We build control cabinets and sell rail-mounted parts to other panel builders. We need our own screw feed-through terminal block: one wire in at each end, joined at one potential.

1. Volume is 2,000,000 a year. Buyers compare prices by the thousand, so cost matters greatly, but it must meet the terminal block standards.
2. It snaps by hand onto 35 mm top-hat rail (IEC 60715, lips 1 mm thick), comes off with a screwdriver, and stays on when a wire is pulled along its length with 80 N.
3. Room per block: 9 mm along the rail, 66 mm across it, 52 mm overall height.
4. Copper wires from 0.5 to 6 mm², solid or stranded. Each open clamp passes the 4.3 x 4.0 mm gauge of IEC 60947-1. A fitter must not be able to push a wire in where it won't be gripped.
5. Fitters work from above with a 0.8 x 4 mm blade at 0.8 N m. A driver set to 1.6 N m must not ruin the clamp. A 6 mm² wire holds against 80 N. Screws stay in when fully undone, and joints must not loosen with age.
6. 1000 V, 41 A continuous, 720 A for one second. At 41 A, at most 45 K rise and 1.5 W lost.
7. Live metal to rail: 8 mm through air, 12.5 mm over surfaces. Plastic self-extinguishing to V-0. A closed row is finger-safe (IP20); an accessory may finish the row.
8. Cabinet air from -25 to 55 °C.
9. It takes our marker tags, four per wire at 3.1 mm pitch, in grooves with a 1.5 mm mouth widening to 2.2 mm. It also takes our cross-links, which drop an M3 screw in a sleeve up to 8 mm across the rail and 6.5 mm along it, at mid-block.
10. We have moulding, pressing, machining, sheet-metal and assembly shops, with outside suppliers for castings, fasteners, springs, extrusions, heat treatment and plating.

# The design

**What the clamp has to do**

The clamp sets the size of everything else, so I begin there. The simplest one is a screw pressing straight on the wire in a drilled block. Its turning tip would grind on fine strands, and any strand beside the tip would go ungripped. I prefer a steel yoke that hangs on the screw and surrounds a copper bar. The screw stands on the bar and cannot advance, so turning it lifts the yoke and pulls the wire up against the copper. Nothing turns on the wire. The force closes through screw, bar, wire and yoke, so creep in the plastic cannot loosen the joint.

An M3.5 x 0.6 screw suits 0.8 N m and the 4 mm blade. With a torque factor of 0.18, the force is 0.8 / (0.18 x 0.0035) = 1,270 N, and about 2,540 N at 1.6 N m; slick threads give more. The lead angle is 3.5 degrees, well under the friction angle, so the thread locks itself.

The yoke's floor is a V whose flanks lean 40 degrees from the walls, which gathers strands to the middle. A flat bar spoils this: 4.5 mm wide, it would meet the flanks about 1.8 mm above the floor, and a 0.5 mm² wire is only 0.8 mm thick. So the bar's underside is coined to a keel 1.8 mm wide with matching flanks. The yoke then closes to 0.18 mm at the bottom. The bar leaves 0.1 mm a side inside the yoke, too little for a strand to ride up.

Fully open, the V's bottom is 4.65 mm below the bar. The round-bottomed gauge rests on the flanks rather than the bottom, and still has 0.35 mm to spare. The stroke is 4.47 mm, about seven and a half turns.

A raised yoke leaves a space beneath it where a wire could go in and feel home. A tail on the wire's side closes that space. It reaches 3.55 mm below the yoke's underside, so with the clamp shut it still ends 0.2 mm below the funnel's throat.

**Fitting it into the width**

The yoke is 6.7 mm wide: a 4.7 mm opening and two 1 mm walls. With 0.2 mm of play each side and a 0.8 mm back wall, the block is 7.9 mm thick. A second wall would make 8.7 mm, still inside 9 mm, but it would be another moulding to make and fit two million times a year. I leave one side open and let the next block's back close it. A plate, not in the model yet, closes the last block, located by two sockets 46.2 mm apart.

The screws stand 24.2 mm apart, which leaves a central channel about 8.8 mm wide for the cross-link. Its M3 thread is in the bar, which widens there to 6.7 mm.

In height, the rail comes first. With the clamp fully open, the tail is 9.9 mm above the rail's lips, with a floor rib and the hollow base between. The bar, the yoke's travel and the screw follow. The screw heads end 5.7 mm down inside their towers. The total is 46.5 mm.

**Copper**

The bar is 2 mm ETP copper. Its section is 6.8 mm² at the keel and 6.4 mm² where shallow cross-grooves break the wire's oxide. Beside the M3 hole it is (6.7 - 3) x 2 = 7.4 mm². At 720 A that gives 112 A/mm² at worst, under the 120 A/mm² I allow for one second. Between the screws it adds at most 0.0000172 x 24.2 / 6.4 = 0.065 milliohm, or 0.11 W at 41 A. Nearly all the loss will be in the two contacts, which may have about 0.41 milliohm each.

The bar is pierced and blanked from strip, coined, tapped, tumbled and tinned. That asks for one thickness, rounded corners and grooves only 0.2 mm deep.

**Steel**

The yoke is stamped from 1 mm DC01 and folded into a sleeve. Its ends overlap as a double roof, because one layer would hold fewer than two turns of thread. A tab on the inner roof enters a window in the opposite wall, which holds it under load. I estimate about 950 MPa in the roof at 1,270 N, far beyond soft strip, so the yoke is case-hardened after tapping and then zinc plated. One part serves both ends, turned half round.

The screw is cold headed from 23MnB4, slotted, rolled, hardened and plated. At 1.6 N m the shear in its 2.76 mm thread core is 16 x 1,600 / (π x 2.76³) = 388 MPa, so hardening is needed here too.

To keep it captive, a 3.85 mm ridge above the thread is pushed once through a 3.3 mm lip at the foot of the bore. The 3.1 mm neck then turns freely in the lip. Backing off, the screw rises 0.2 mm, the ridge meets the lip, and further turning drives the yoke down. No return spring is needed. With the lip at the foot, the bore only narrows downward and its core pin pulls straight out.

**Holding the rail**

A separate spring foot would work, but it is another part to make and fit. I mould both feet in, each on two thin legs. Free, the legs stand 34.1 mm apart, so the 35 mm rail spreads each by 0.45 mm. I estimate 31 N/mm, hence 14 N on each edge. The hooks reach 1.1 mm behind the lips, and their slope wedges the lips against pads on the base. A tongue inside each foot stops it after about 1.7 mm, before a sideways shift can carry the other hook off its lip. A blade in the toe's notch levers the foot free. The feet stand 0.9 mm back from the open side, so they flex clear of the neighbour.

**Moulding**

The housing is PA6 V-0, which resists tracking and bends well once it has taken up moisture. The housings are therefore conditioned in moist air before assembly. The mould opens across the thickness, with slides for the bores and funnels. Draft is 0.5 degrees, and thick places are cored out to keep the walls even. Two moulded catches hold the bar with 0.28 mm sloped barbs, low enough to bend off the core.

**Assembly**

1. Slide a yoke over each end of the bar, tails outward.
2. Press the set into the open side until the catches snap over the bar.
3. Drive each screw down its tower into its yoke until the ridge passes the lip.
4. Run both clamps and leave them open.

There are six pieces of four kinds, and no bought parts beyond what the fastener supplier heads.

**Check against the brief**

- Volume: not shown; every piece comes from a high-volume process, but tools and machine hours for 2,000,000 a year must be worked out. Cost: not costed. Terminal block standards: to be tested.
- Rail fit and release: to be tested. Levering a foot off strains one leg corner by an estimated 8 %, which dry housings would not bear. Conditioning helps at first, but a warm cabinet dries them again, so that corner needs a larger radius.
- 80 N along the wire, on the rail: to be tested. I estimate a hook lets go at 87 N in the weaker direction, a thin margin, so the hooks' hold must be worked out more closely first.
- Room: met, 7.9 x about 60 x 46.5 mm.
- Gauge and wire range: met. Misplaced wires: met for solid ones, as the tail leaves at most 0.75 mm open at either side of the throat, whose round corners cut that to about 0.5 mm, and the thinnest wire is 0.8 mm; fine strands are to be tested.
- 0.8 N m: to be tested. 1.6 N m: not met yet; the stress in the yoke's roof doubles to about 1,900 MPa, more than case-hardened DC01 can be trusted with, so it needs thicker or stronger strip. The screw tip will also dent the copper. With the open side uncovered, 0.8 N m puts 0.8 / 0.0233 = 34 N on a catch, more than its barb holds. This stays open: the catches must hold more, or the buyer must agree that the row is closed before tightening.
- Wire held at 80 N: to be tested. A solid 6 mm² wire rests on the V's flat bottom, so friction of 0.15 on bar and floor gives 2 x 0.15 x 1,270 = 380 N.
- Captive screws: to be tested. The ridge stretches the lip by 17 % on its way in, which is a lot even for moist nylon; if lips tear, the ridge must shrink.
- No loosening with age: to be tested. The force path is all metal, so creep of the plastic cannot slacken it, but strands can settle.
- 1000 V, 12.5 mm over surfaces: not yet shown. I estimate about 13 mm with a clamp fully open, but the tolerances on the tail's gaps must still be worked in. Gaps under 1.5 mm count as bridged. A tail 0.4 mm longer would hang 1.25 mm off the floor rib, and the path would be only about 10.5 mm. So the tail stops 1.65 mm above the rib, and the chamber wall beyond it stands about 2 mm away. What remains is the path from the tail's shoulder, across 1.5 mm to the neighbour's back and 11.5 mm down it to the rail: 1.5 + 11.5 = 13 mm. Unused clamps may stay open only if that holds.
- 8 mm through air: met, 9.9 mm.
- 720 A: to be tested at the contacts; the bar itself stays within its limit. 41 A, 45 K and 1.5 W: to be tested; I expect about 1.3 W.
- V-0: not shown until a grade is chosen that is rated so at the 0.8 mm back wall and the 0.6 mm legs. IP20: met in a closed row, as no opening admits a 12 mm finger.
- -25 to 55 °C: to be tested. 55 °C plus 45 K is 100 °C, about the limit of PA6. PA66 is the way out if it runs hotter.
- Cross-links: met, the channel is about 8.8 x 7.1 mm. Markers: the pitch is met, but draft narrows the grooves' mouth from 1.5 to about 1.4 mm at the back, a miss. They need less draft, and the tags' fit is to be tested.

design.py (build123d, millimetres) builds the pieces and their assembly, and ends with product, the parts list, where each made piece names the folder of its shop programs. Its other words: bodies: what moves as one, the first standing still; joins: how the copies of a body hold; joints: a tree, each at 0 in the pose drawn; stops: copies that meet at the end of a range; couples: gears, screws, belts and cables; order: each copy with the way it comes from, and how far; show: about six seconds of the product at work; stands: false if it is held, hung or bolted down; mounted: what a wall, door or bench holds; yearly: how many are made in a year; spec: the ratings, loads, sizes and flows of such a product; tools: tool points with their payload.

FILE: design.py
"""Screw feed-through terminal block, 6 mm2, 1000 V, 41 A, for 35 mm top-hat rail."""
from math import cos, radians, sin, sqrt, tan

from build123d import *


# Housing: x along the block, y up, z from the closed back to the open side
LENGTH, HEIGHT, THICK = 60, 46.5, 7.9
DRAFT, CORNER_R = 0.5, 0.3
BACK = 0.8  # back wall
LEDGE_Z, CHEEK_Z, GUIDE_Z, RING_Z = 1.2, 1.8, 2, 3  # heights of the steps on the back wall
PEG_Z, PANEL_Z, FOOT_Z = 6.2, 6.5, 7
AXIS_X, AXIS_Z = 12.1, 4.35  # the screws' axes
TOWER_X, TOWER_R, ROOF_Y, CHANNEL_Y, RIM_Y = 5.1, 3.75, 37.2, 38.7, 45.45
MOUTH_D = 5.7
BORE_D = 5.45  # guides the screw's head
# The bore narrows to a moulded lip; the screw's ridge is pushed past it, and bears on it as the clamp opens
LIP_D, LIP_H, LIP_EDGE = 3.3, 0.8, 0.45  # under the head, where the core pin draws freely
CHEEK_SLOT, CHEEK_SLOT_X, CHEEK_SLOT_Z = 3.6, 6.2, 3.8
WALL_X = 16.6  # end wall of a yoke's chamber
HOLE_D, HOLE_Y, RING_R, STEM_W, STEM_L = 3.7, 16.4, 2.55, 1.2, 8.8
DISC_R, DISC_Y, DISC_Z = 3.5, 10.9, 1.5  # thickens the back wall at the gate
SOCKET_D, SOCKET_X, SOCKET_Y = 2.1, 23.1, 15.6  # for the pins of an end plate
EJECTOR_D, MARK_D, MARK_H = 1.3, 1.1, 0.1
SHOULDER_AT, SHOULDER_ANGLE, GROOVES, GROOVE_PITCH = (20.5, 40.75), -45, 4, 3.1  # for snap-in markers
TOOTH_W, TOOTH_H, TOOTH_R = 1.8, 1.2, 0.58
# Funnel: x, middle, height, width and radius of its lower corners
FUNNEL_R, THROAT_R = 0.6, 2.1  # the round throat leads a wire into the yoke's V, and passes gauge A5 of IEC 60947-1
FUNNEL = [(WALL_X - 0.2, (23.65, AXIS_Z), 4.5, 4.5, THROAT_R), (WALL_X + 0.4, (23.65, AXIS_Z), 4.55, 4.55, THROAT_R),
          (20, (24.15, 4), 8.35, 6.3, FUNNEL_R), (26.5, (25.4, 4), 16.6, 6.5, FUNNEL_R)]
# Foot for rail TH35 of IEC 60715, drawn off the rail: each foot shifts sideways on two waisted legs
RAIL_W, RAIL_T, SEAT_Y, ROOT_Y = 35, 1, 6.8, 11.9
SPRING_IN = 0.45  # the rail spreads each foot by this much, so the legs press on its edges
HOOK_REACH, HOOK_FALL = 1.1, 0.2  # the hook's slope wedges the rail's lip against the seat
LOOP_X = 19.95  # the loop stops a foot under a wire's pull before the other hook is off the rail
LEG_X, HOOK_Y = RAIL_W / 2 - SPRING_IN, SEAT_Y - RAIL_T

# Current bar, of hard-rolled strip
BAR_L, BAR_T, BAR_Y = 32.8, 2, 25.9
BAR_W = 4.5  # fills the yoke, so that no strand gets by
KEEL_W, KEEL_X = 1.8, 7.5  # each end is coined to a keel that enters the yoke's V
PAD_L, PAD_W, PAD_SLOPE = 7.2, 6.7, 0.6
JUMPER_THREAD, JUMPER_PITCH = 3, 0.5
COIN, SERRATION_W, SERRATION_X, SERRATION_PITCH, SERRATIONS = 0.2, 0.35, 7.2, 0.7, 12
LEAD_X, LEAD_L, LEAD_W = 5.5, 2.2, 0.5  # coined edges that lead the bar into its slots
BAR_TOP = BAR_Y + BAR_T
SLOT_TOP, SLOT_FLOOR = BAR_TOP + 0.15, BAR_Y - 0.07
SEAT_Z, CATCH_Z = AXIS_Z - BAR_W / 2, AXIS_Z + BAR_W / 2 + 0.1
CATCH_X, CATCH_W, NOSE_W, NOSE_R = 6.95, 1.4, 1, 0.25  # 0.6 off the slotted wall's knob for the mould's steel
CATCH_IN, CATCH_OUT = CATCH_X - CATCH_W / 2, CATCH_X + CATCH_W / 2
BARB, BARB_RAMP = 0.28, 0.15  # low and sloped, so that the catch bends off the core

# Clamping screw, M3.5 x 0.6 of ISO 261, for a blade 0.8 x 4
THREAD, PITCH, THREAD_L = 3.5, 0.6, 7.9
RIDGE_D, RIDGE_TOP, RIDGE_LAND, RIDGE_LEAD = 3.85, 9.1, 0.2, 0.3  # the cone over the thread, which keeps the screw captive
NECK_D, NECK_R, SHANK_L, POINT = 3.1, 0.2, 10.3, 0.4
HEAD_D, HEAD_H, SLOT_W, SLOT_H, SCREW_EDGE = 5.2, 2.6, 1, 1.2, 0.3

# Clamping yoke: x along the wire, z up from the underside of its floor
STRIP, BEND_R, YOKE_L, YOKE_H, LAP_GAP = 1, 0.5, 7.7, 10, 0.15
YOKE_W, LAP_END = 6.7, 2.05
V_W, V_ANGLE = 1.5, 40  # bottom of the V floor, and the lean of its flanks
FLOOR_IN, FLOOR_OUT, ROOF_L = 3, 2.5, 7.4
WALL_EDGE = [(YOKE_L / 2, 6), (ROOF_L / 2, 7.3)]  # x and z, where the walls narrow to the roof
# A flank's edge at the inner end and at the wire's end: x, distance up its flat, and radius
STEP = [(-FLOOR_IN, 2.05, 0.3), (-YOKE_L / 2, 2.15, 0.45)]
HEEL = [(FLOOR_OUT, 0.9, 0.3), (YOKE_L / 2, 2.4, 1)]
# A bead is pressed out of each flank, and the edges of its hollow bite the wire: width, flat above it, z of its foot, radius
BEAD_W, BEAD_LAND, BEAD_FOOT, BEAD_R = 2.8, 0.1, 0.35, 0.4  # lanced, as no emboss can lie this near two bends
SIDE_HOLE_D, SIDE_HOLE_Z = 3, 5
LOCK_W, TAB_W, WINDOW_W, WINDOW_Z, WINDOW_R, WINDOW_ANGLE = 4.1, 3.5, 3.1, 7.2, 0.4, 30
TAIL_L, TAIL_ANGLE, TAIL_SLOPE = 3.55, 75, 1  # the tail slopes away from the floor, then hangs plumb
TAIL = [(2.05, 1.5), (1.7, 2.3), (1.7, TAIL_L)]  # half width and drop below the floor
KNEE, MID_R = BEND_R + STRIP, BEND_R + STRIP / 2
LAP_Z = YOKE_H - 2 * STRIP - LAP_GAP  # underside of the inner roof
LOCK_Z = LAP_Z - LAP_GAP
# The flats of floor, flank and wall, between their bends
FLOOR_Y = V_W / 2 - BEND_R * tan(radians(90 - V_ANGLE) / 2)
FLANK_L = (YOKE_W / 2 - KNEE - FLOOR_Y) / sin(radians(V_ANGLE))
WALL_Z = KNEE + FLANK_L * cos(radians(V_ANGLE))
YOKE_Y = {"left": 21.2, "right": 20.4}

# Outlines, given for x > 0: (x, y), or (x, y, radius) where the corner's radius isn't the usual one
BAR = [(PAD_L / 2, PAD_W / 2), (PAD_L / 2 + PAD_SLOPE, BAR_W / 2), (BAR_L / 2, BAR_W / 2)]
# The housing's rim: tower, shoulder and hollow end, then a foot, its hook and the rail seat
BODY = [(TOWER_X, CHANNEL_Y, 0.15), (TOWER_X, HEIGHT, 0.7), (16.8, HEIGHT, 0.45), (16.55, 45.6), (17, 44.65), (24.8, 36.85),
        (25.3, 36.85), (25.8, 37.2), (26.3, 36.6), (18.6, 25.1, 15), (28.3, 14.3, 0.6), (27.3, 13.5)]
RIGHT_FOOT = [(27.3, 12.9), (28.1, 12.5, 0.5), (28.1, 11.25, 0.6), (25.9, 11.25, 0.8), (23.8, 3.8, 0.4), (25.85, 3.4),
              (25.85, 5.1, 0.6), (27.5, 5.1, 1), (27.5, 2, 1.6)]
LEFT_FOOT = [(27.3, 12.7), (31.9, 12.65, 0.65), (31.9, 11.25, 0.65), (30.7, 11.2), (30.3, 10.85), (27.9, 10.85, 0.7), (26.2, 3.7),
             (27.8, 3.2), (28.3, 4.7, 1.5), (29.6, 5.6, 1), (30.9, 5.5, 1), (30.9, 2, 1.8)]
HOOK = [(18.7, -0.05, 1.5), (17.5, 0.35, 1), (16.35, 3, 5), (LEG_X - HOOK_REACH, HOOK_Y - HOOK_FALL, 0.2), (LEG_X, HOOK_Y),
        (17.65, 8.8, 8), (17.65, ROOT_Y, 0.7), (16.05, ROOT_Y, 0.5), (16.05, SEAT_Y), (14.6, SEAT_Y), (14.3, 7.1)]
# Windows that free the legs, pockets in the soles, and thin webs at the back of the screwdriver's notches
RIGHT_WINDOW = [(18.45, ROOT_Y, 0.7), (LOOP_X, ROOT_Y), (LOOP_X, 5.5), (22, 5.1), (23.1, ROOT_Y), (25.2, ROOT_Y), (24.2, 7.7, 5), (23, 4),
                (18.15, 4.85), (18.25, 8.8, 8)]
LEFT_WINDOW = [(18.45, ROOT_Y, 0.7), (LOOP_X, ROOT_Y), (LOOP_X, 5.5), (22.3, 4.9), (23.7, 7.2, 5), (25.1, 10.85), (27, 10.85),
               (26.35, 7.2, 5), (25.25, 3.45), (18.15, 4.85), (18.25, 8.8, 8)]
LOOP_WINDOW = [(21, 11.45), (24.2, 11.45), (23.2, 8.4, 5), (22.1, 6.5), (21, 6.7)]
LOOP_POCKET = [(20.95, 11.8), (22.25, 11.8), (21.6, 6.4, 0.3), (20.9, 6.4, 0.3)]
RIGHT_SOLE = [(17.1, 4.35), (23.5, 3.15), (23.5, 2.1), (18.2, 0.55, 0.7)]
LEFT_SOLE = [(17.1, 4.25), (24.5, 2.75, 0.35), (24.5, 2.05, 0.35), (18.2, 0.55, 0.7)]
FOOT_R = 0.5
RIGHT_WEB = [(24.5, 3), (26.6, 3), (26.6, 4.95), (24.8, 4.95)]
LEFT_WEB = [(26.1, 2.8), (29.6, 2.8), (29.6, 5.45), (27.3, 5.45)]
# The feet stand back from the open side, all but the base and the tips of their loops
RELIEF = [(16.6, 13.6), (16.6, 13.2), (24.4, 13.2), (24.4, 12.1, 0.6)]
RIGHT_RELIEF = [(26.8, ROOT_Y), (27.4, 10.5), (33, 10.5), (33, -1)]
LEFT_RELIEF = [(30.6, ROOT_Y), (30.9, 10.5), (33, 10.5), (33, -1)]
BASE = [(16.8, 8.55), (16.8, 6.2)]
RIGHT_TIP = [(23.2, 8.55), (22.5, 4.6), (19.3, 5.1), (19.3, 8.55)]
LEFT_TIP = [(25.2, 8.55), (23, 4.4), (19.3, 5.1), (19.3, 8.55)]
# Central channel, slot for the bar, and a yoke's chamber, over 1.5 mm clear of the tail's end for the creepage to the rail
CHAMBER = [(4.6, 41), (4.6, 38.9, 0.15), (8.35, 39.45, 0.5), (8.35, 37.7), (7.3, 37.6), (4.45, 34.9), (4.45, SLOT_TOP),
           (5.7, SLOT_TOP, 0.6), (5.7, 29.3, 0.6), (5.35, 29.6, 0.15), (5.35, 34.5), (7.6, 36.7), (8.5, 36.7), (9, ROOF_Y),
           (15.2, ROOF_Y), (15.6, 36.75), (18.7, 36.75), (18.7, 28.6), (17.9, BAR_TOP), (WALL_X, BAR_TOP, 0.15), (WALL_X, 20.2, 0.15),
           (18.35, 19.8), (18.35, 15.05), (13.4, 15.05), (5.8, 18.75), (5.8, SLOT_FLOOR, 0.15), (4.75, SLOT_FLOOR, 0.15), (4.75, 18.7),
           (1.6, 18.7), (0.8, 19.15, 2.4)]
# Pockets that keep the walls even
BASE_POCKET = [(4.5, 17.85), (5.9, 17.65), (13.3, 14.05), (15.25, 14.05), (15.25, 8.1)]
TOWER_POCKET = [(13.8, 44.3), (18.7, 39.4), (18.7, 37.7, 0.5), (15.6, 37.7), (15.2, 38.1), (13.8, 38.1)]
SHOULDER_POCKET = [(19.65, 38.45, 0.5), (23.75, 34.35), (22.75, 32.2, 1), (19.65, 29.5, 0.5)]
FUNNEL_POCKET = [(19, 19.3, 0.5), (22.2, 18, 0.5), (22.2, 17.05, 0.5), (19, 17.05)]
ROOT_POCKET = [(16.4, 12.9), (16.4, 13.95), (19, 13.95), (19, 16.05, 0.5), (19.8, 16.05), (20.2, 15.6), (21.1, 15.5),
               (21.6, 13.65, 1.8), (24, 13.65, 1.8), (24.8, 14.3, 0.5), (25.6, 14, 0.5), (25.6, 12.9, 0.6)]
PANEL = [(5.95, RIM_Y), (10.4, RIM_Y), (10.4, 38.1), (5.95, 38.1)]
GROOVE = [(0.75, 1.1), (0.75, -0.2), (1.15, -0.6), (1.1, -1.3, 0.4)]
# What stands on the back wall
LEDGE = [(5.3, 18.4), (13.3, 14.5), (18.6, 14.5), (18.6, 20), (16.9, 20.5), (16.9, 26.9), (19.1, 28.3), (19.1, ROOF_Y), (16.3, ROOF_Y),
         (16.3, 17.7), (7.45, 17.7), (7.45, 32.5), (5.3, 32.5)]
LINTEL = [(7, 35.85), (17, 35.85), (17, 37.5), (8.5, 37.5), (7, 36.5)]
CHEEK = [(5.2, 35), (8.7, 37.3), (8.7, 40), (5.2, 40)]
GUIDE = [(4.9, 31.8), (7.6, 31.8), (7.6, ROOF_Y), (4.9, 34.7)]
BAR_SEAT = [(4.6, 25.4), (6.1, 25.4), (6.1, 27.6), (5.6, 27.9), (5.6, 28.5), (4.6, 28.5)]
TIP_SEAT = [(16.15, 26, 0.15), (17.2, 26), (17.2, 27.8), (16.15, 27.8, 0.15)]  # props the bar's end against the screws' torque
PEG = [(7.55, 13.1), (9.15, 13.1), (9.15, 14.4, 0.15), (8.8, 14.4), (8.35, 14.85, 0.5), (7.9, 14.4), (7.55, 14.4, 0.15)]
CROSS_RIB = [(5.2, 25.3, 0.15), (5.2, 24.6, 0.15)]
SKIRTING = [(15.6, 8.5, 0.15), (15.6, 7.6, 0.15)]
RIB_EJECTORS = [(5.15, 23.5), (5.3, 18.15), (7.15, 7.8)]
EJECTOR_MARKS = [(20.65, 16.3), (25.85, 14.95)]
FOOT_EJECTORS = [(20.45, 3.6), (19.75, 1), (-21.5, 3.4), (-19.7, 0.95), (-20.8, 7.4)]
# In y and z: the catch over the bar, and the bevel that leads the bar over the walls beneath it
CATCH = [(BAR_TOP, BACK), (30.3, BACK), (29, 7.8), (BAR_TOP + 0.2, 7.8), (BAR_TOP - BARB, 7.1),
         (BAR_TOP - BARB, CATCH_Z + BARB_RAMP), (BAR_TOP, CATCH_Z)]
BEVEL = [(24.3, THICK), (BAR_Y, FOOT_Z), (BAR_Y, THICK)]
# In x and y: the catch tapers to its nose on the yoke's side
NOSE = [(CATCH_IN, 27.55), (CATCH_IN + NOSE_W, 27.55), (CATCH_IN + NOSE_W, 28.1), (CATCH_OUT, 28.9), (CATCH_OUT, 31), (CATCH_IN, 31)]
# Radius and y: the screw's bore from the chamber, through the funnelled lip, up to its mouth
BORE = [(LIP_D / 2, ROOF_Y - 1), (LIP_D / 2, ROOF_Y + LIP_EDGE), (LIP_D / 2 + LIP_EDGE, ROOF_Y + LIP_H),
        (BORE_D / 2, ROOF_Y + LIP_H), (MOUTH_D / 2, HEIGHT)]


def flipped(corners):
    """The same corners across the y axis."""
    return [(-x, *rest) for x, *rest in reversed(corners)]


def opposite(corners):
    """The same corners across the x axis."""
    return [(x, -y, *rest) for x, y, *rest in reversed(corners)]


def whole(half):
    return flipped(half) + half


def outline(corners, radius=CORNER_R):
    """A face with rounded corners."""
    with BuildSketch() as sketch:
        with BuildLine():
            FilletPolyline([c[:2] for c in corners], radius=[(*c, radius)[2] for c in corners], close=True)
        make_face()
    return sketch.face()


def pair(corners):
    return [outline(corners), outline(flipped(corners))]


def discs(diameter, places):
    with BuildSketch() as sketch, Locations(places):
        Circle(diameter / 2)
    return list(sketch.faces())


def drafted(face, start, end):
    """A prism between two levels that narrows toward the second."""
    prism = Solid.extrude(Pos(Z=start) * face, (0, 0, end - start))
    sides = prism.faces().filter_by(Plane.XY, reverse=True)
    return prism.draft(sides, Plane((0, 0, start), z_dir=(0, 0, end - start)), DRAFT)


def raised(faces, top):
    """Ribs from the back up to a level."""
    return [drafted(face, 0, top) for face in faces]


def sunk(faces, floor):
    """Pockets from the open side down to a level."""
    return [drafted(face, THICK, floor) for face in faces]


def funnel():
    """The wire's way in."""
    with BuildPart() as room:
        for x, middle, height, width, radius in FUNNEL:
            h, w = height / 2, width / 2
            section = outline([(-h, -w, radius), (h, -w), (h, w), (-h, w, radius)], FUNNEL_R)
            with BuildSketch(Plane.YZ.offset(x)), Locations(middle):
                add(section)
        loft(ruled=True)
    return room.part


def tower_rooms():
    """The screw's bore down through its lip, and the slot between the tower's cheeks."""
    with BuildPart() as rooms:
        with BuildSketch(Plane((AXIS_X, 0, AXIS_Z))):
            Polygon((0, ROOF_Y - 1), *BORE, (0, HEIGHT), align=None)
        revolve(axis=Axis((AXIS_X, 0, AXIS_Z), (0, 1, 0)))
        with BuildSketch(Plane.ZX.offset(HEIGHT)), Locations((CHEEK_SLOT_Z, CHEEK_SLOT_X)):
            RectangleRounded(CHEEK_SLOT, CHEEK_SLOT, CORNER_R)
        extrude(amount=CHANNEL_Y - HEIGHT, taper=DRAFT)
    return rooms.part


def catch():
    """The arm that snaps over the bar's edge."""
    with BuildPart() as arm:
        with BuildSketch(Plane.YZ.offset(CATCH_X)):
            Polygon(CATCH, align=None)
        extrude(amount=CATCH_W, both=True)
        add(raised([outline(NOSE, NOSE_R)], THICK), mode=Mode.INTERSECT)
    return arm.part


def make_housing():
    shoulder = Location(SHOULDER_AT, SHOULDER_ANGLE)
    with BuildSketch() as teeth:
        with Locations(shoulder), GridLocations(GROOVE_PITCH, 0, GROOVES - 1, 1):
            RectangleRounded(TOOTH_W, TOOTH_H, TOOTH_R)
        mirror(about=Plane.YZ)
    groove = outline(whole(GROOVE))
    with BuildSketch() as grooves:
        with Locations(shoulder), GridLocations(GROOVE_PITCH, 0, GROOVES, 1):
            add(groove)
        mirror(about=Plane.YZ)
    with BuildSketch() as ring:
        with Locations((0, HOLE_Y)):
            Circle(RING_R)
            Rectangle(STEM_W, STEM_L, align=(Align.CENTER, Align.MAX))
        fillet(ring.vertices().filter_by_position(Axis.X, -STEM_W, STEM_W), CORNER_R)
    with BuildSketch(Plane.XY.offset(FOOT_Z)) as relief:
        add(outline(RELIEF + RIGHT_RELIEF + flipped(RELIEF + LEFT_RELIEF)))
        add([outline(c) for c in (whole(BASE), RIGHT_TIP, flipped(LEFT_TIP))], mode=Mode.SUBTRACT)

    with BuildPart() as housing:
        add(raised([outline(BODY + RIGHT_FOOT + HOOK + flipped(BODY + LEFT_FOOT + HOOK)), *teeth.faces()], THICK))
        # Chambers and pockets
        pockets = [outline(whole(CHAMBER)), outline(whole(BASE_POCKET))]
        pockets += pair(TOWER_POCKET) + pair(SHOULDER_POCKET) + pair(FUNNEL_POCKET) + pair(ROOT_POCKET)
        add(sunk(pockets, BACK) + sunk(pair(PANEL), PANEL_Z), mode=Mode.SUBTRACT)
        # Round towers, flat where they reach the open side
        with BuildSketch(Plane.XZ.offset(-RIM_Y - CORNER_R)):
            with Locations(whole([(AXIS_X, AXIS_Z)])):
                Circle(TOWER_R)
                Trapezoid(2 * (TOWER_R + AXIS_Z * tan(radians(DRAFT))), AXIS_Z, 90 - DRAFT, align=(Align.CENTER, Align.MAX))
            Rectangle(LENGTH, 2 * THICK, mode=Mode.INTERSECT)
        extrude(amount=RIM_Y - ROOF_Y)
        # Marker grooves
        add(sunk(grooves.faces(), CHEEK_Z), mode=Mode.SUBTRACT)
        # Open-frame feet
        for floor, rooms in ((0, [RIGHT_WINDOW, flipped(LEFT_WINDOW), flipped(LOOP_WINDOW)]),
                             (BACK, [RIGHT_SOLE, flipped(LEFT_SOLE)]), (GUIDE_Z, [LOOP_POCKET])):
            add(sunk([outline(c, FOOT_R) for c in rooms], floor), mode=Mode.SUBTRACT)
        add(raised([outline(RIGHT_WEB), outline(flipped(LEFT_WEB))], LEDGE_Z))
        # Steps, ribs, pegs and ejector pads
        for corners, top in ((LEDGE, LEDGE_Z), (LINTEL, LEDGE_Z), (CHEEK, CHEEK_Z), (GUIDE, GUIDE_Z),
                             (BAR_SEAT, SEAT_Z), (TIP_SEAT, SEAT_Z), (PEG, PEG_Z)):
            add(raised(pair(corners), top))
        add(raised(discs(2 * DISC_R, [(0, DISC_Y)]), DISC_Z))
        add(raised([outline(whole(CROSS_RIB)), outline(whole(SKIRTING))], CHEEK_Z))
        add(raised(ring.faces(), RING_Z))
        add(raised(discs(EJECTOR_D, whole(RIB_EJECTORS) + FOOT_EJECTORS), THICK))
        add(sunk(discs(MARK_D, whole(EJECTOR_MARKS)), THICK - MARK_H), mode=Mode.SUBTRACT)
        extrude(relief.sketch, THICK, dir=(0, 0, 1), mode=Mode.SUBTRACT)
        # Sockets, through hole, screw bores and funnels
        add(sunk(discs(SOCKET_D, whole([(SOCKET_X, SOCKET_Y)])), CHEEK_Z) + sunk(discs(HOLE_D, [(0, HOLE_Y)]), 0), mode=Mode.SUBTRACT)
        for room in (tower_rooms(), funnel()):
            add([room, room.mirror(Plane.YZ)], mode=Mode.SUBTRACT)
        # The bar's lead-in, and the catches that snap over its edge
        with BuildSketch(Plane.YZ):
            Polygon(BEVEL, align=None)
        extrude(amount=CATCH_X, both=True, mode=Mode.SUBTRACT)
        add([catch(), catch().mirror(Plane.YZ)])
    return housing.part


def coined():
    """Middle, length and width of the grooves that bite the wires, and of the lead-ins, all under the bar."""
    marks = [((LEAD_X, way * (BAR_W - LEAD_W) / 2), LEAD_L, LEAD_W) for way in (1, -1)]
    marks += [((SERRATION_X + n * SERRATION_PITCH, 0), SERRATION_W, BAR_W) for n in range(SERRATIONS)]
    return [((way * x, y), length, width) for (x, y), length, width in marks for way in (1, -1)]


def make_current_bar():
    with BuildPart() as bar:
        with BuildSketch():
            add(outline(whole(BAR) + opposite(whole(BAR))))
            Circle(JUMPER_THREAD / 2, mode=Mode.SUBTRACT)
        extrude(amount=BAR_T, dir=(0, 0, 1))
        with BuildSketch():
            for middle, length, width in coined():
                with Locations(middle):
                    Rectangle(length, width + 0.1)
        extrude(amount=COIN, mode=Mode.SUBTRACT)
        # The keels' flanks
        with BuildSketch(), GridLocations(2 * KEEL_X + BAR_L / 2, KEEL_W + BAR_W, 2, 2):
            Rectangle(BAR_L / 2, BAR_W)
        extrude(amount=BAR_T, taper=V_ANGLE, mode=Mode.SUBTRACT)
    return bar.part


def setback(angle):
    """From the start of a bend to the corner of the strip's middle line."""
    return MID_R * tan(radians(angle) / 2)


def folded(plane, corners, width):
    """Strip of that width along a middle line with bent corners."""
    with BuildPart() as strip:
        with BuildSketch(plane):
            with BuildLine():
                FilletPolyline(corners, radius=MID_R)
            trace(line_width=STRIP)
        extrude(amount=width / 2, both=True)
    return strip.part


def flank_cuts():
    """The step and the heel that shorten the floor, and the hollow behind a bead, all square to the flank."""
    flank = Plane(Location((0, FLOOR_Y, KNEE), (90 - V_ANGLE, 0, 0))).offset(-KNEE)
    with BuildPart() as cuts:
        ends = [outline([(low[0], -YOKE_W / 2), low, high, (high[0], YOKE_W / 2), (2 * high[0], 0)]) for low, high in (STEP, HEEL)]
        with BuildSketch(flank):
            add(ends)
            hollow = Rectangle(BEAD_W, FLANK_L, align=(Align.CENTER, Align.MIN))
            fillet(hollow.vertices().group_by(Axis.Y)[0], BEAD_R)
        extrude(amount=2 * STRIP, dir=flank.z_dir)
    return cuts.part


def bead():
    """It leaves the flank in a crease and runs on parallel to the wall."""
    lean = radians(V_ANGLE)
    root = Vector(YOKE_W / 2 - KNEE + MID_R * cos(lean), WALL_Z - MID_R * sin(lean))
    crease = root - Vector(sin(lean), cos(lean)) * (BEAD_LAND + setback(V_ANGLE))
    with BuildPart() as pad:
        add(folded(Plane.YZ, [root, crease, (crease.X, BEAD_FOOT)], BEAD_W))
        fillet(pad.edges().filter_by(Axis.Y).group_by(Axis.Z)[0], BEAD_R)
    return pad.part


def tail():
    """Slit from the flanks, it shuts the funnel under a raised yoke."""
    knee = Vector(FLOOR_OUT + setback(TAIL_ANGLE), STRIP / 2)
    ankle = knee + Vector(setback(TAIL_ANGLE) + TAIL_SLOPE + setback(90 - TAIL_ANGLE), 0).rotate(Axis.Z, -TAIL_ANGLE)
    with BuildPart() as guard:
        add(folded(Plane.XZ, [(0, STRIP / 2), knee, ankle, (ankle.X, -TAIL_L)], YOKE_W))
        with BuildSketch(Plane.YZ.offset(FLOOR_OUT)):
            Polygon([(y, -drop) for y, drop in whole([(TAIL[0][0], -KNEE), *TAIL])], align=None)
        extrude(amount=YOKE_L, dir=(1, 0, 0), mode=Mode.INTERSECT)
    return guard.part


def window(way, width, sill, top):
    """The opening in an upper bend."""
    side, flat = YOKE_W / 2, YOKE_W / 2 - KNEE
    corners = (flat, sill), (side, sill), (side, top), (flat + KNEE * tan(radians(WINDOW_ANGLE)), top), (flat, top - KNEE)
    with BuildPart() as room:
        with BuildSketch(Plane.YZ):
            Polygon([(way * y, z) for y, z in corners], align=None)
        extrude(amount=width, both=True)
        with BuildSketch(Plane.XZ), Locations((0, sill)):
            RectangleRounded(width, YOKE_H, WINDOW_R, align=(Align.CENTER, Align.MIN))
        extrude(amount=YOKE_W, both=True, mode=Mode.INTERSECT)
    return room.part


def make_clamping_yoke():
    side, mid = YOKE_W / 2, STRIP / 2
    vee = [(FLOOR_Y + setback(90 - V_ANGLE), mid), (side - mid, WALL_Z - setback(V_ANGLE))]
    sleeve = [(side, YOKE_H - mid), (mid - side, YOKE_H - mid), *whole(vee), (side - mid, LAP_Z + mid), (-LAP_END, LAP_Z + mid)]
    with BuildPart() as yoke:
        # The strip, folded into a sleeve with a double roof and a V floor that centres the wire
        add(folded(Plane.YZ, sleeve, YOKE_L))
        with BuildSketch(Plane.XZ):
            Polygon(whole([(YOKE_L / 2, 0), *WALL_EDGE, (ROOF_L / 2, YOKE_H)]), align=None)
        extrude(amount=YOKE_W, both=True, mode=Mode.INTERSECT)
        # Flanks with their beads, and the tail
        add([flank_cuts(), flank_cuts().mirror(Plane.XZ)], mode=Mode.SUBTRACT)
        add([bead(), bead().mirror(Plane.XZ), tail()])
        # The inner roof's tab enters the far window, whose upper edge holds it down under load
        add([window(1, WINDOW_W, WINDOW_Z, LAP_Z + STRIP), window(-1, LOCK_W, LOCK_Z, YOKE_H)], mode=Mode.SUBTRACT)
        with Locations((0, -side, LAP_Z)):
            Box(TAB_W, side, STRIP, align=(Align.CENTER, Align.MIN, Align.MIN))
        # The side hole, and the thread through both roofs
        with Locations(Plane((0, side, SIDE_HOLE_Z), z_dir=(0, 1, 0))):
            Hole(SIDE_HOLE_D / 2, STRIP)
        with Locations((0, 0, YOKE_H)):
            Hole(THREAD / 2, YOKE_H - LAP_Z)
    return yoke.part


def make_clamping_screw():
    top, ridge = SHANK_L + HEAD_H, RIDGE_TOP - RIDGE_LAND
    steps = [(0, 0), (THREAD, 0), (THREAD, ridge - RIDGE_LEAD), (RIDGE_D, ridge), (RIDGE_D, RIDGE_TOP), (NECK_D, RIDGE_TOP),
             (NECK_D, SHANK_L), (HEAD_D, SHANK_L), (HEAD_D, top), (0, top)]
    with BuildPart() as screw:
        with BuildSketch(Plane.XZ) as half:
            Polygon([(d / 2, z) for d, z in steps], align=None)
            _, neck, thread, _, head = half.vertices().group_by(Axis.X)
            fillet(head, SCREW_EDGE)
            fillet(neck, NECK_R)
            chamfer(thread.sort_by(Axis.Y)[0], POINT)
        revolve(axis=Axis.Z)
        with Locations((0, 0, top)):
            Box(2 * HEAD_D, SLOT_W, 2 * SLOT_H, mode=Mode.SUBTRACT)
    return screw.part


if __name__ == "__main__":
    housing, bar, yoke, screw = make_housing(), make_current_bar(), make_clamping_yoke(), make_clamping_screw()
    assembly = Compound(children=[
        Location((0, AXIS_Z, 0), (90, 0, 0)) * housing,  # Housing-1
        Location((0, 0, BAR_Y)) * bar,  # Current bar-1
        Location((-AXIS_X, 0, YOKE_Y["left"]), (0, 0, 180)) * yoke,  # Clamping yoke-1
        Location((AXIS_X, 0, YOKE_Y["right"])) * yoke,  # Clamping yoke-2
        Location((-AXIS_X, 0, BAR_TOP)) * screw,  # Clamping screw-1
        Location((AXIS_X, 0, BAR_TOP)) * screw,  # Clamping screw-2
    ])

# A yoke runs from the bend of its roof on the bar's edge to the flanks of its V on the keel
CORNER_GAP = BEND_R - sqrt(BEND_R**2 - (KNEE - (YOKE_W - BAR_W) / 2) ** 2)
OPEN_Y, SHUT_Y = BAR_TOP - LAP_Z + CORNER_GAP, BAR_Y - STRIP - (KEEL_W - V_W) / 2 / tan(radians(V_ANGLE))
TRAVEL = {end: [OPEN_Y - y, SHUT_Y - y] for end, y in YOKE_Y.items()}
TURN = {end: [360 * lift / PITCH for lift in lifts] for end, lifts in TRAVEL.items()}
ENDS = [("left", 1, -1), ("right", 2, 1)]

product = {
    "name": "Screw feed-through terminal block, 6 mm2",
    "yearly": 2000000,
    "pieces": {
        "Housing": {"folder": "housing", "material": "PA6 V0", "finish": "#cdc1b0 plastic"},
        "Current bar": {"folder": "current_bar", "material": "copper ETP", "finish": "tin"},
        "Clamping yoke": {"folder": "clamping_yoke", "material": "steel DC01", "finish": "zinc steel",
                          "threads": [{"male": False, "d": THREAD, "pitch": PITCH, "from": [0, 0, YOKE_H], "to": [0, 0, LAP_Z]}]},
        "Clamping screw": {"folder": "clamping_screw", "material": "bolt steel 23MnB4", "finish": "zinc steel",
                           "threads": [{"male": True, "d": THREAD, "pitch": PITCH, "from": [0, 0, 0], "to": [0, 0, THREAD_L]}]},
    },
    "bodies": {"frame": ["Housing-1", "Current bar-1"],
               **{f"{end} {part}": [f"Clamping {part}-{n}"] for end, n, way in ENDS for part in ("screw", "yoke")}},
    "joins": [[copy, "Housing-1", "snap"] for copy in ("Current bar-1", "Clamping screw-1", "Clamping screw-2")],
    # Each screw turns shut in between the bar and its tower's lip
    "joints": [joint for end, n, way in ENDS for joint in (
        {"name": f"{end} screw", "type": "hinge", "on": "frame", "moves": f"{end} screw",
         "at": [way * AXIS_X, 0, ROOF_Y], "axis": [0, 0, -1], "range": TURN[end]},
        {"name": f"{end} yoke", "type": "slide", "on": "frame", "moves": f"{end} yoke",
         "at": [way * AXIS_X, 0, BAR_Y], "axis": [0, 0, 1], "range": TRAVEL[end]})],
    "couples": [{"follows": f"{end} yoke", "drive": f"{end} screw", "ratio": PITCH / 360,
                 "between": [f"Clamping yoke-{n}", f"Clamping screw-{n}"]} for end, n, way in ENDS],
    "stops": [{"joint": f"{end} yoke", "at": at, "between": [f"Clamping yoke-{n}", "Current bar-1"]}
              for end, n, way in ENDS for at in TRAVEL[end]],
    "order": [{"put": ["Housing-1"]},
              {"group": "metal set", "steps": [{"put": ["Current bar-1"]},
                                               {"put": ["Clamping yoke-1"], "from": [-1, 0, 0], "travel": 12},
                                               {"put": ["Clamping yoke-2"], "from": [1, 0, 0], "travel": 12}]},
              {"put": ["@metal set"], "from": [0, -1, 0], "travel": 12},
              {"put": ["Clamping screw-1", "Clamping screw-2"], "from": [0, 0, 1], "travel": 22}],
    "show": [{"move": {"left screw": TURN["left"][1]}, "seconds": 2},
             {"move": {"right screw": TURN["right"][1]}, "seconds": 2},
             {"move": {"left screw": 0, "right screw": 0}, "seconds": 2}],
    "stands": False,
    "mounted": ["Housing-1"],
    "spec": {"size": [LENGTH, THICK, HEIGHT], "grams": 14.4, "celsius": [-60, 130], "mates": [["Housing-1", "DIN foot"]],
             "volts": 1000, "amps": 41, "hz": 50, "ka": 0.72, "bil_kv": 8, "watts_lost": 1.31, "cooling": "AN", "ip": 20,
             "swap": {"pull": [0, 0, 1], "grip": "Housing-1", "release": "sprung foot", "live": False, "tools": True},
             # The hand works through a screwdriver; the force is that at 0.8 N m
             "work": [{"drive": f"{end} screw", "by": "hand", "out": f"{end} yoke", "travel": 4.5, "newtons": 1250} for end in YOKE_Y],
             "loads": [load for end, n, way in ENDS for load in (
                 {"joint": f"{end} screw", "newton_metres": 1.6},
                 {"on": f"Clamping yoke-{n}", "newtons": 80, "way": [way, 0, 0], "at": [way * AXIS_X, 0, YOKE_Y[end] + STRIP]})]},
}
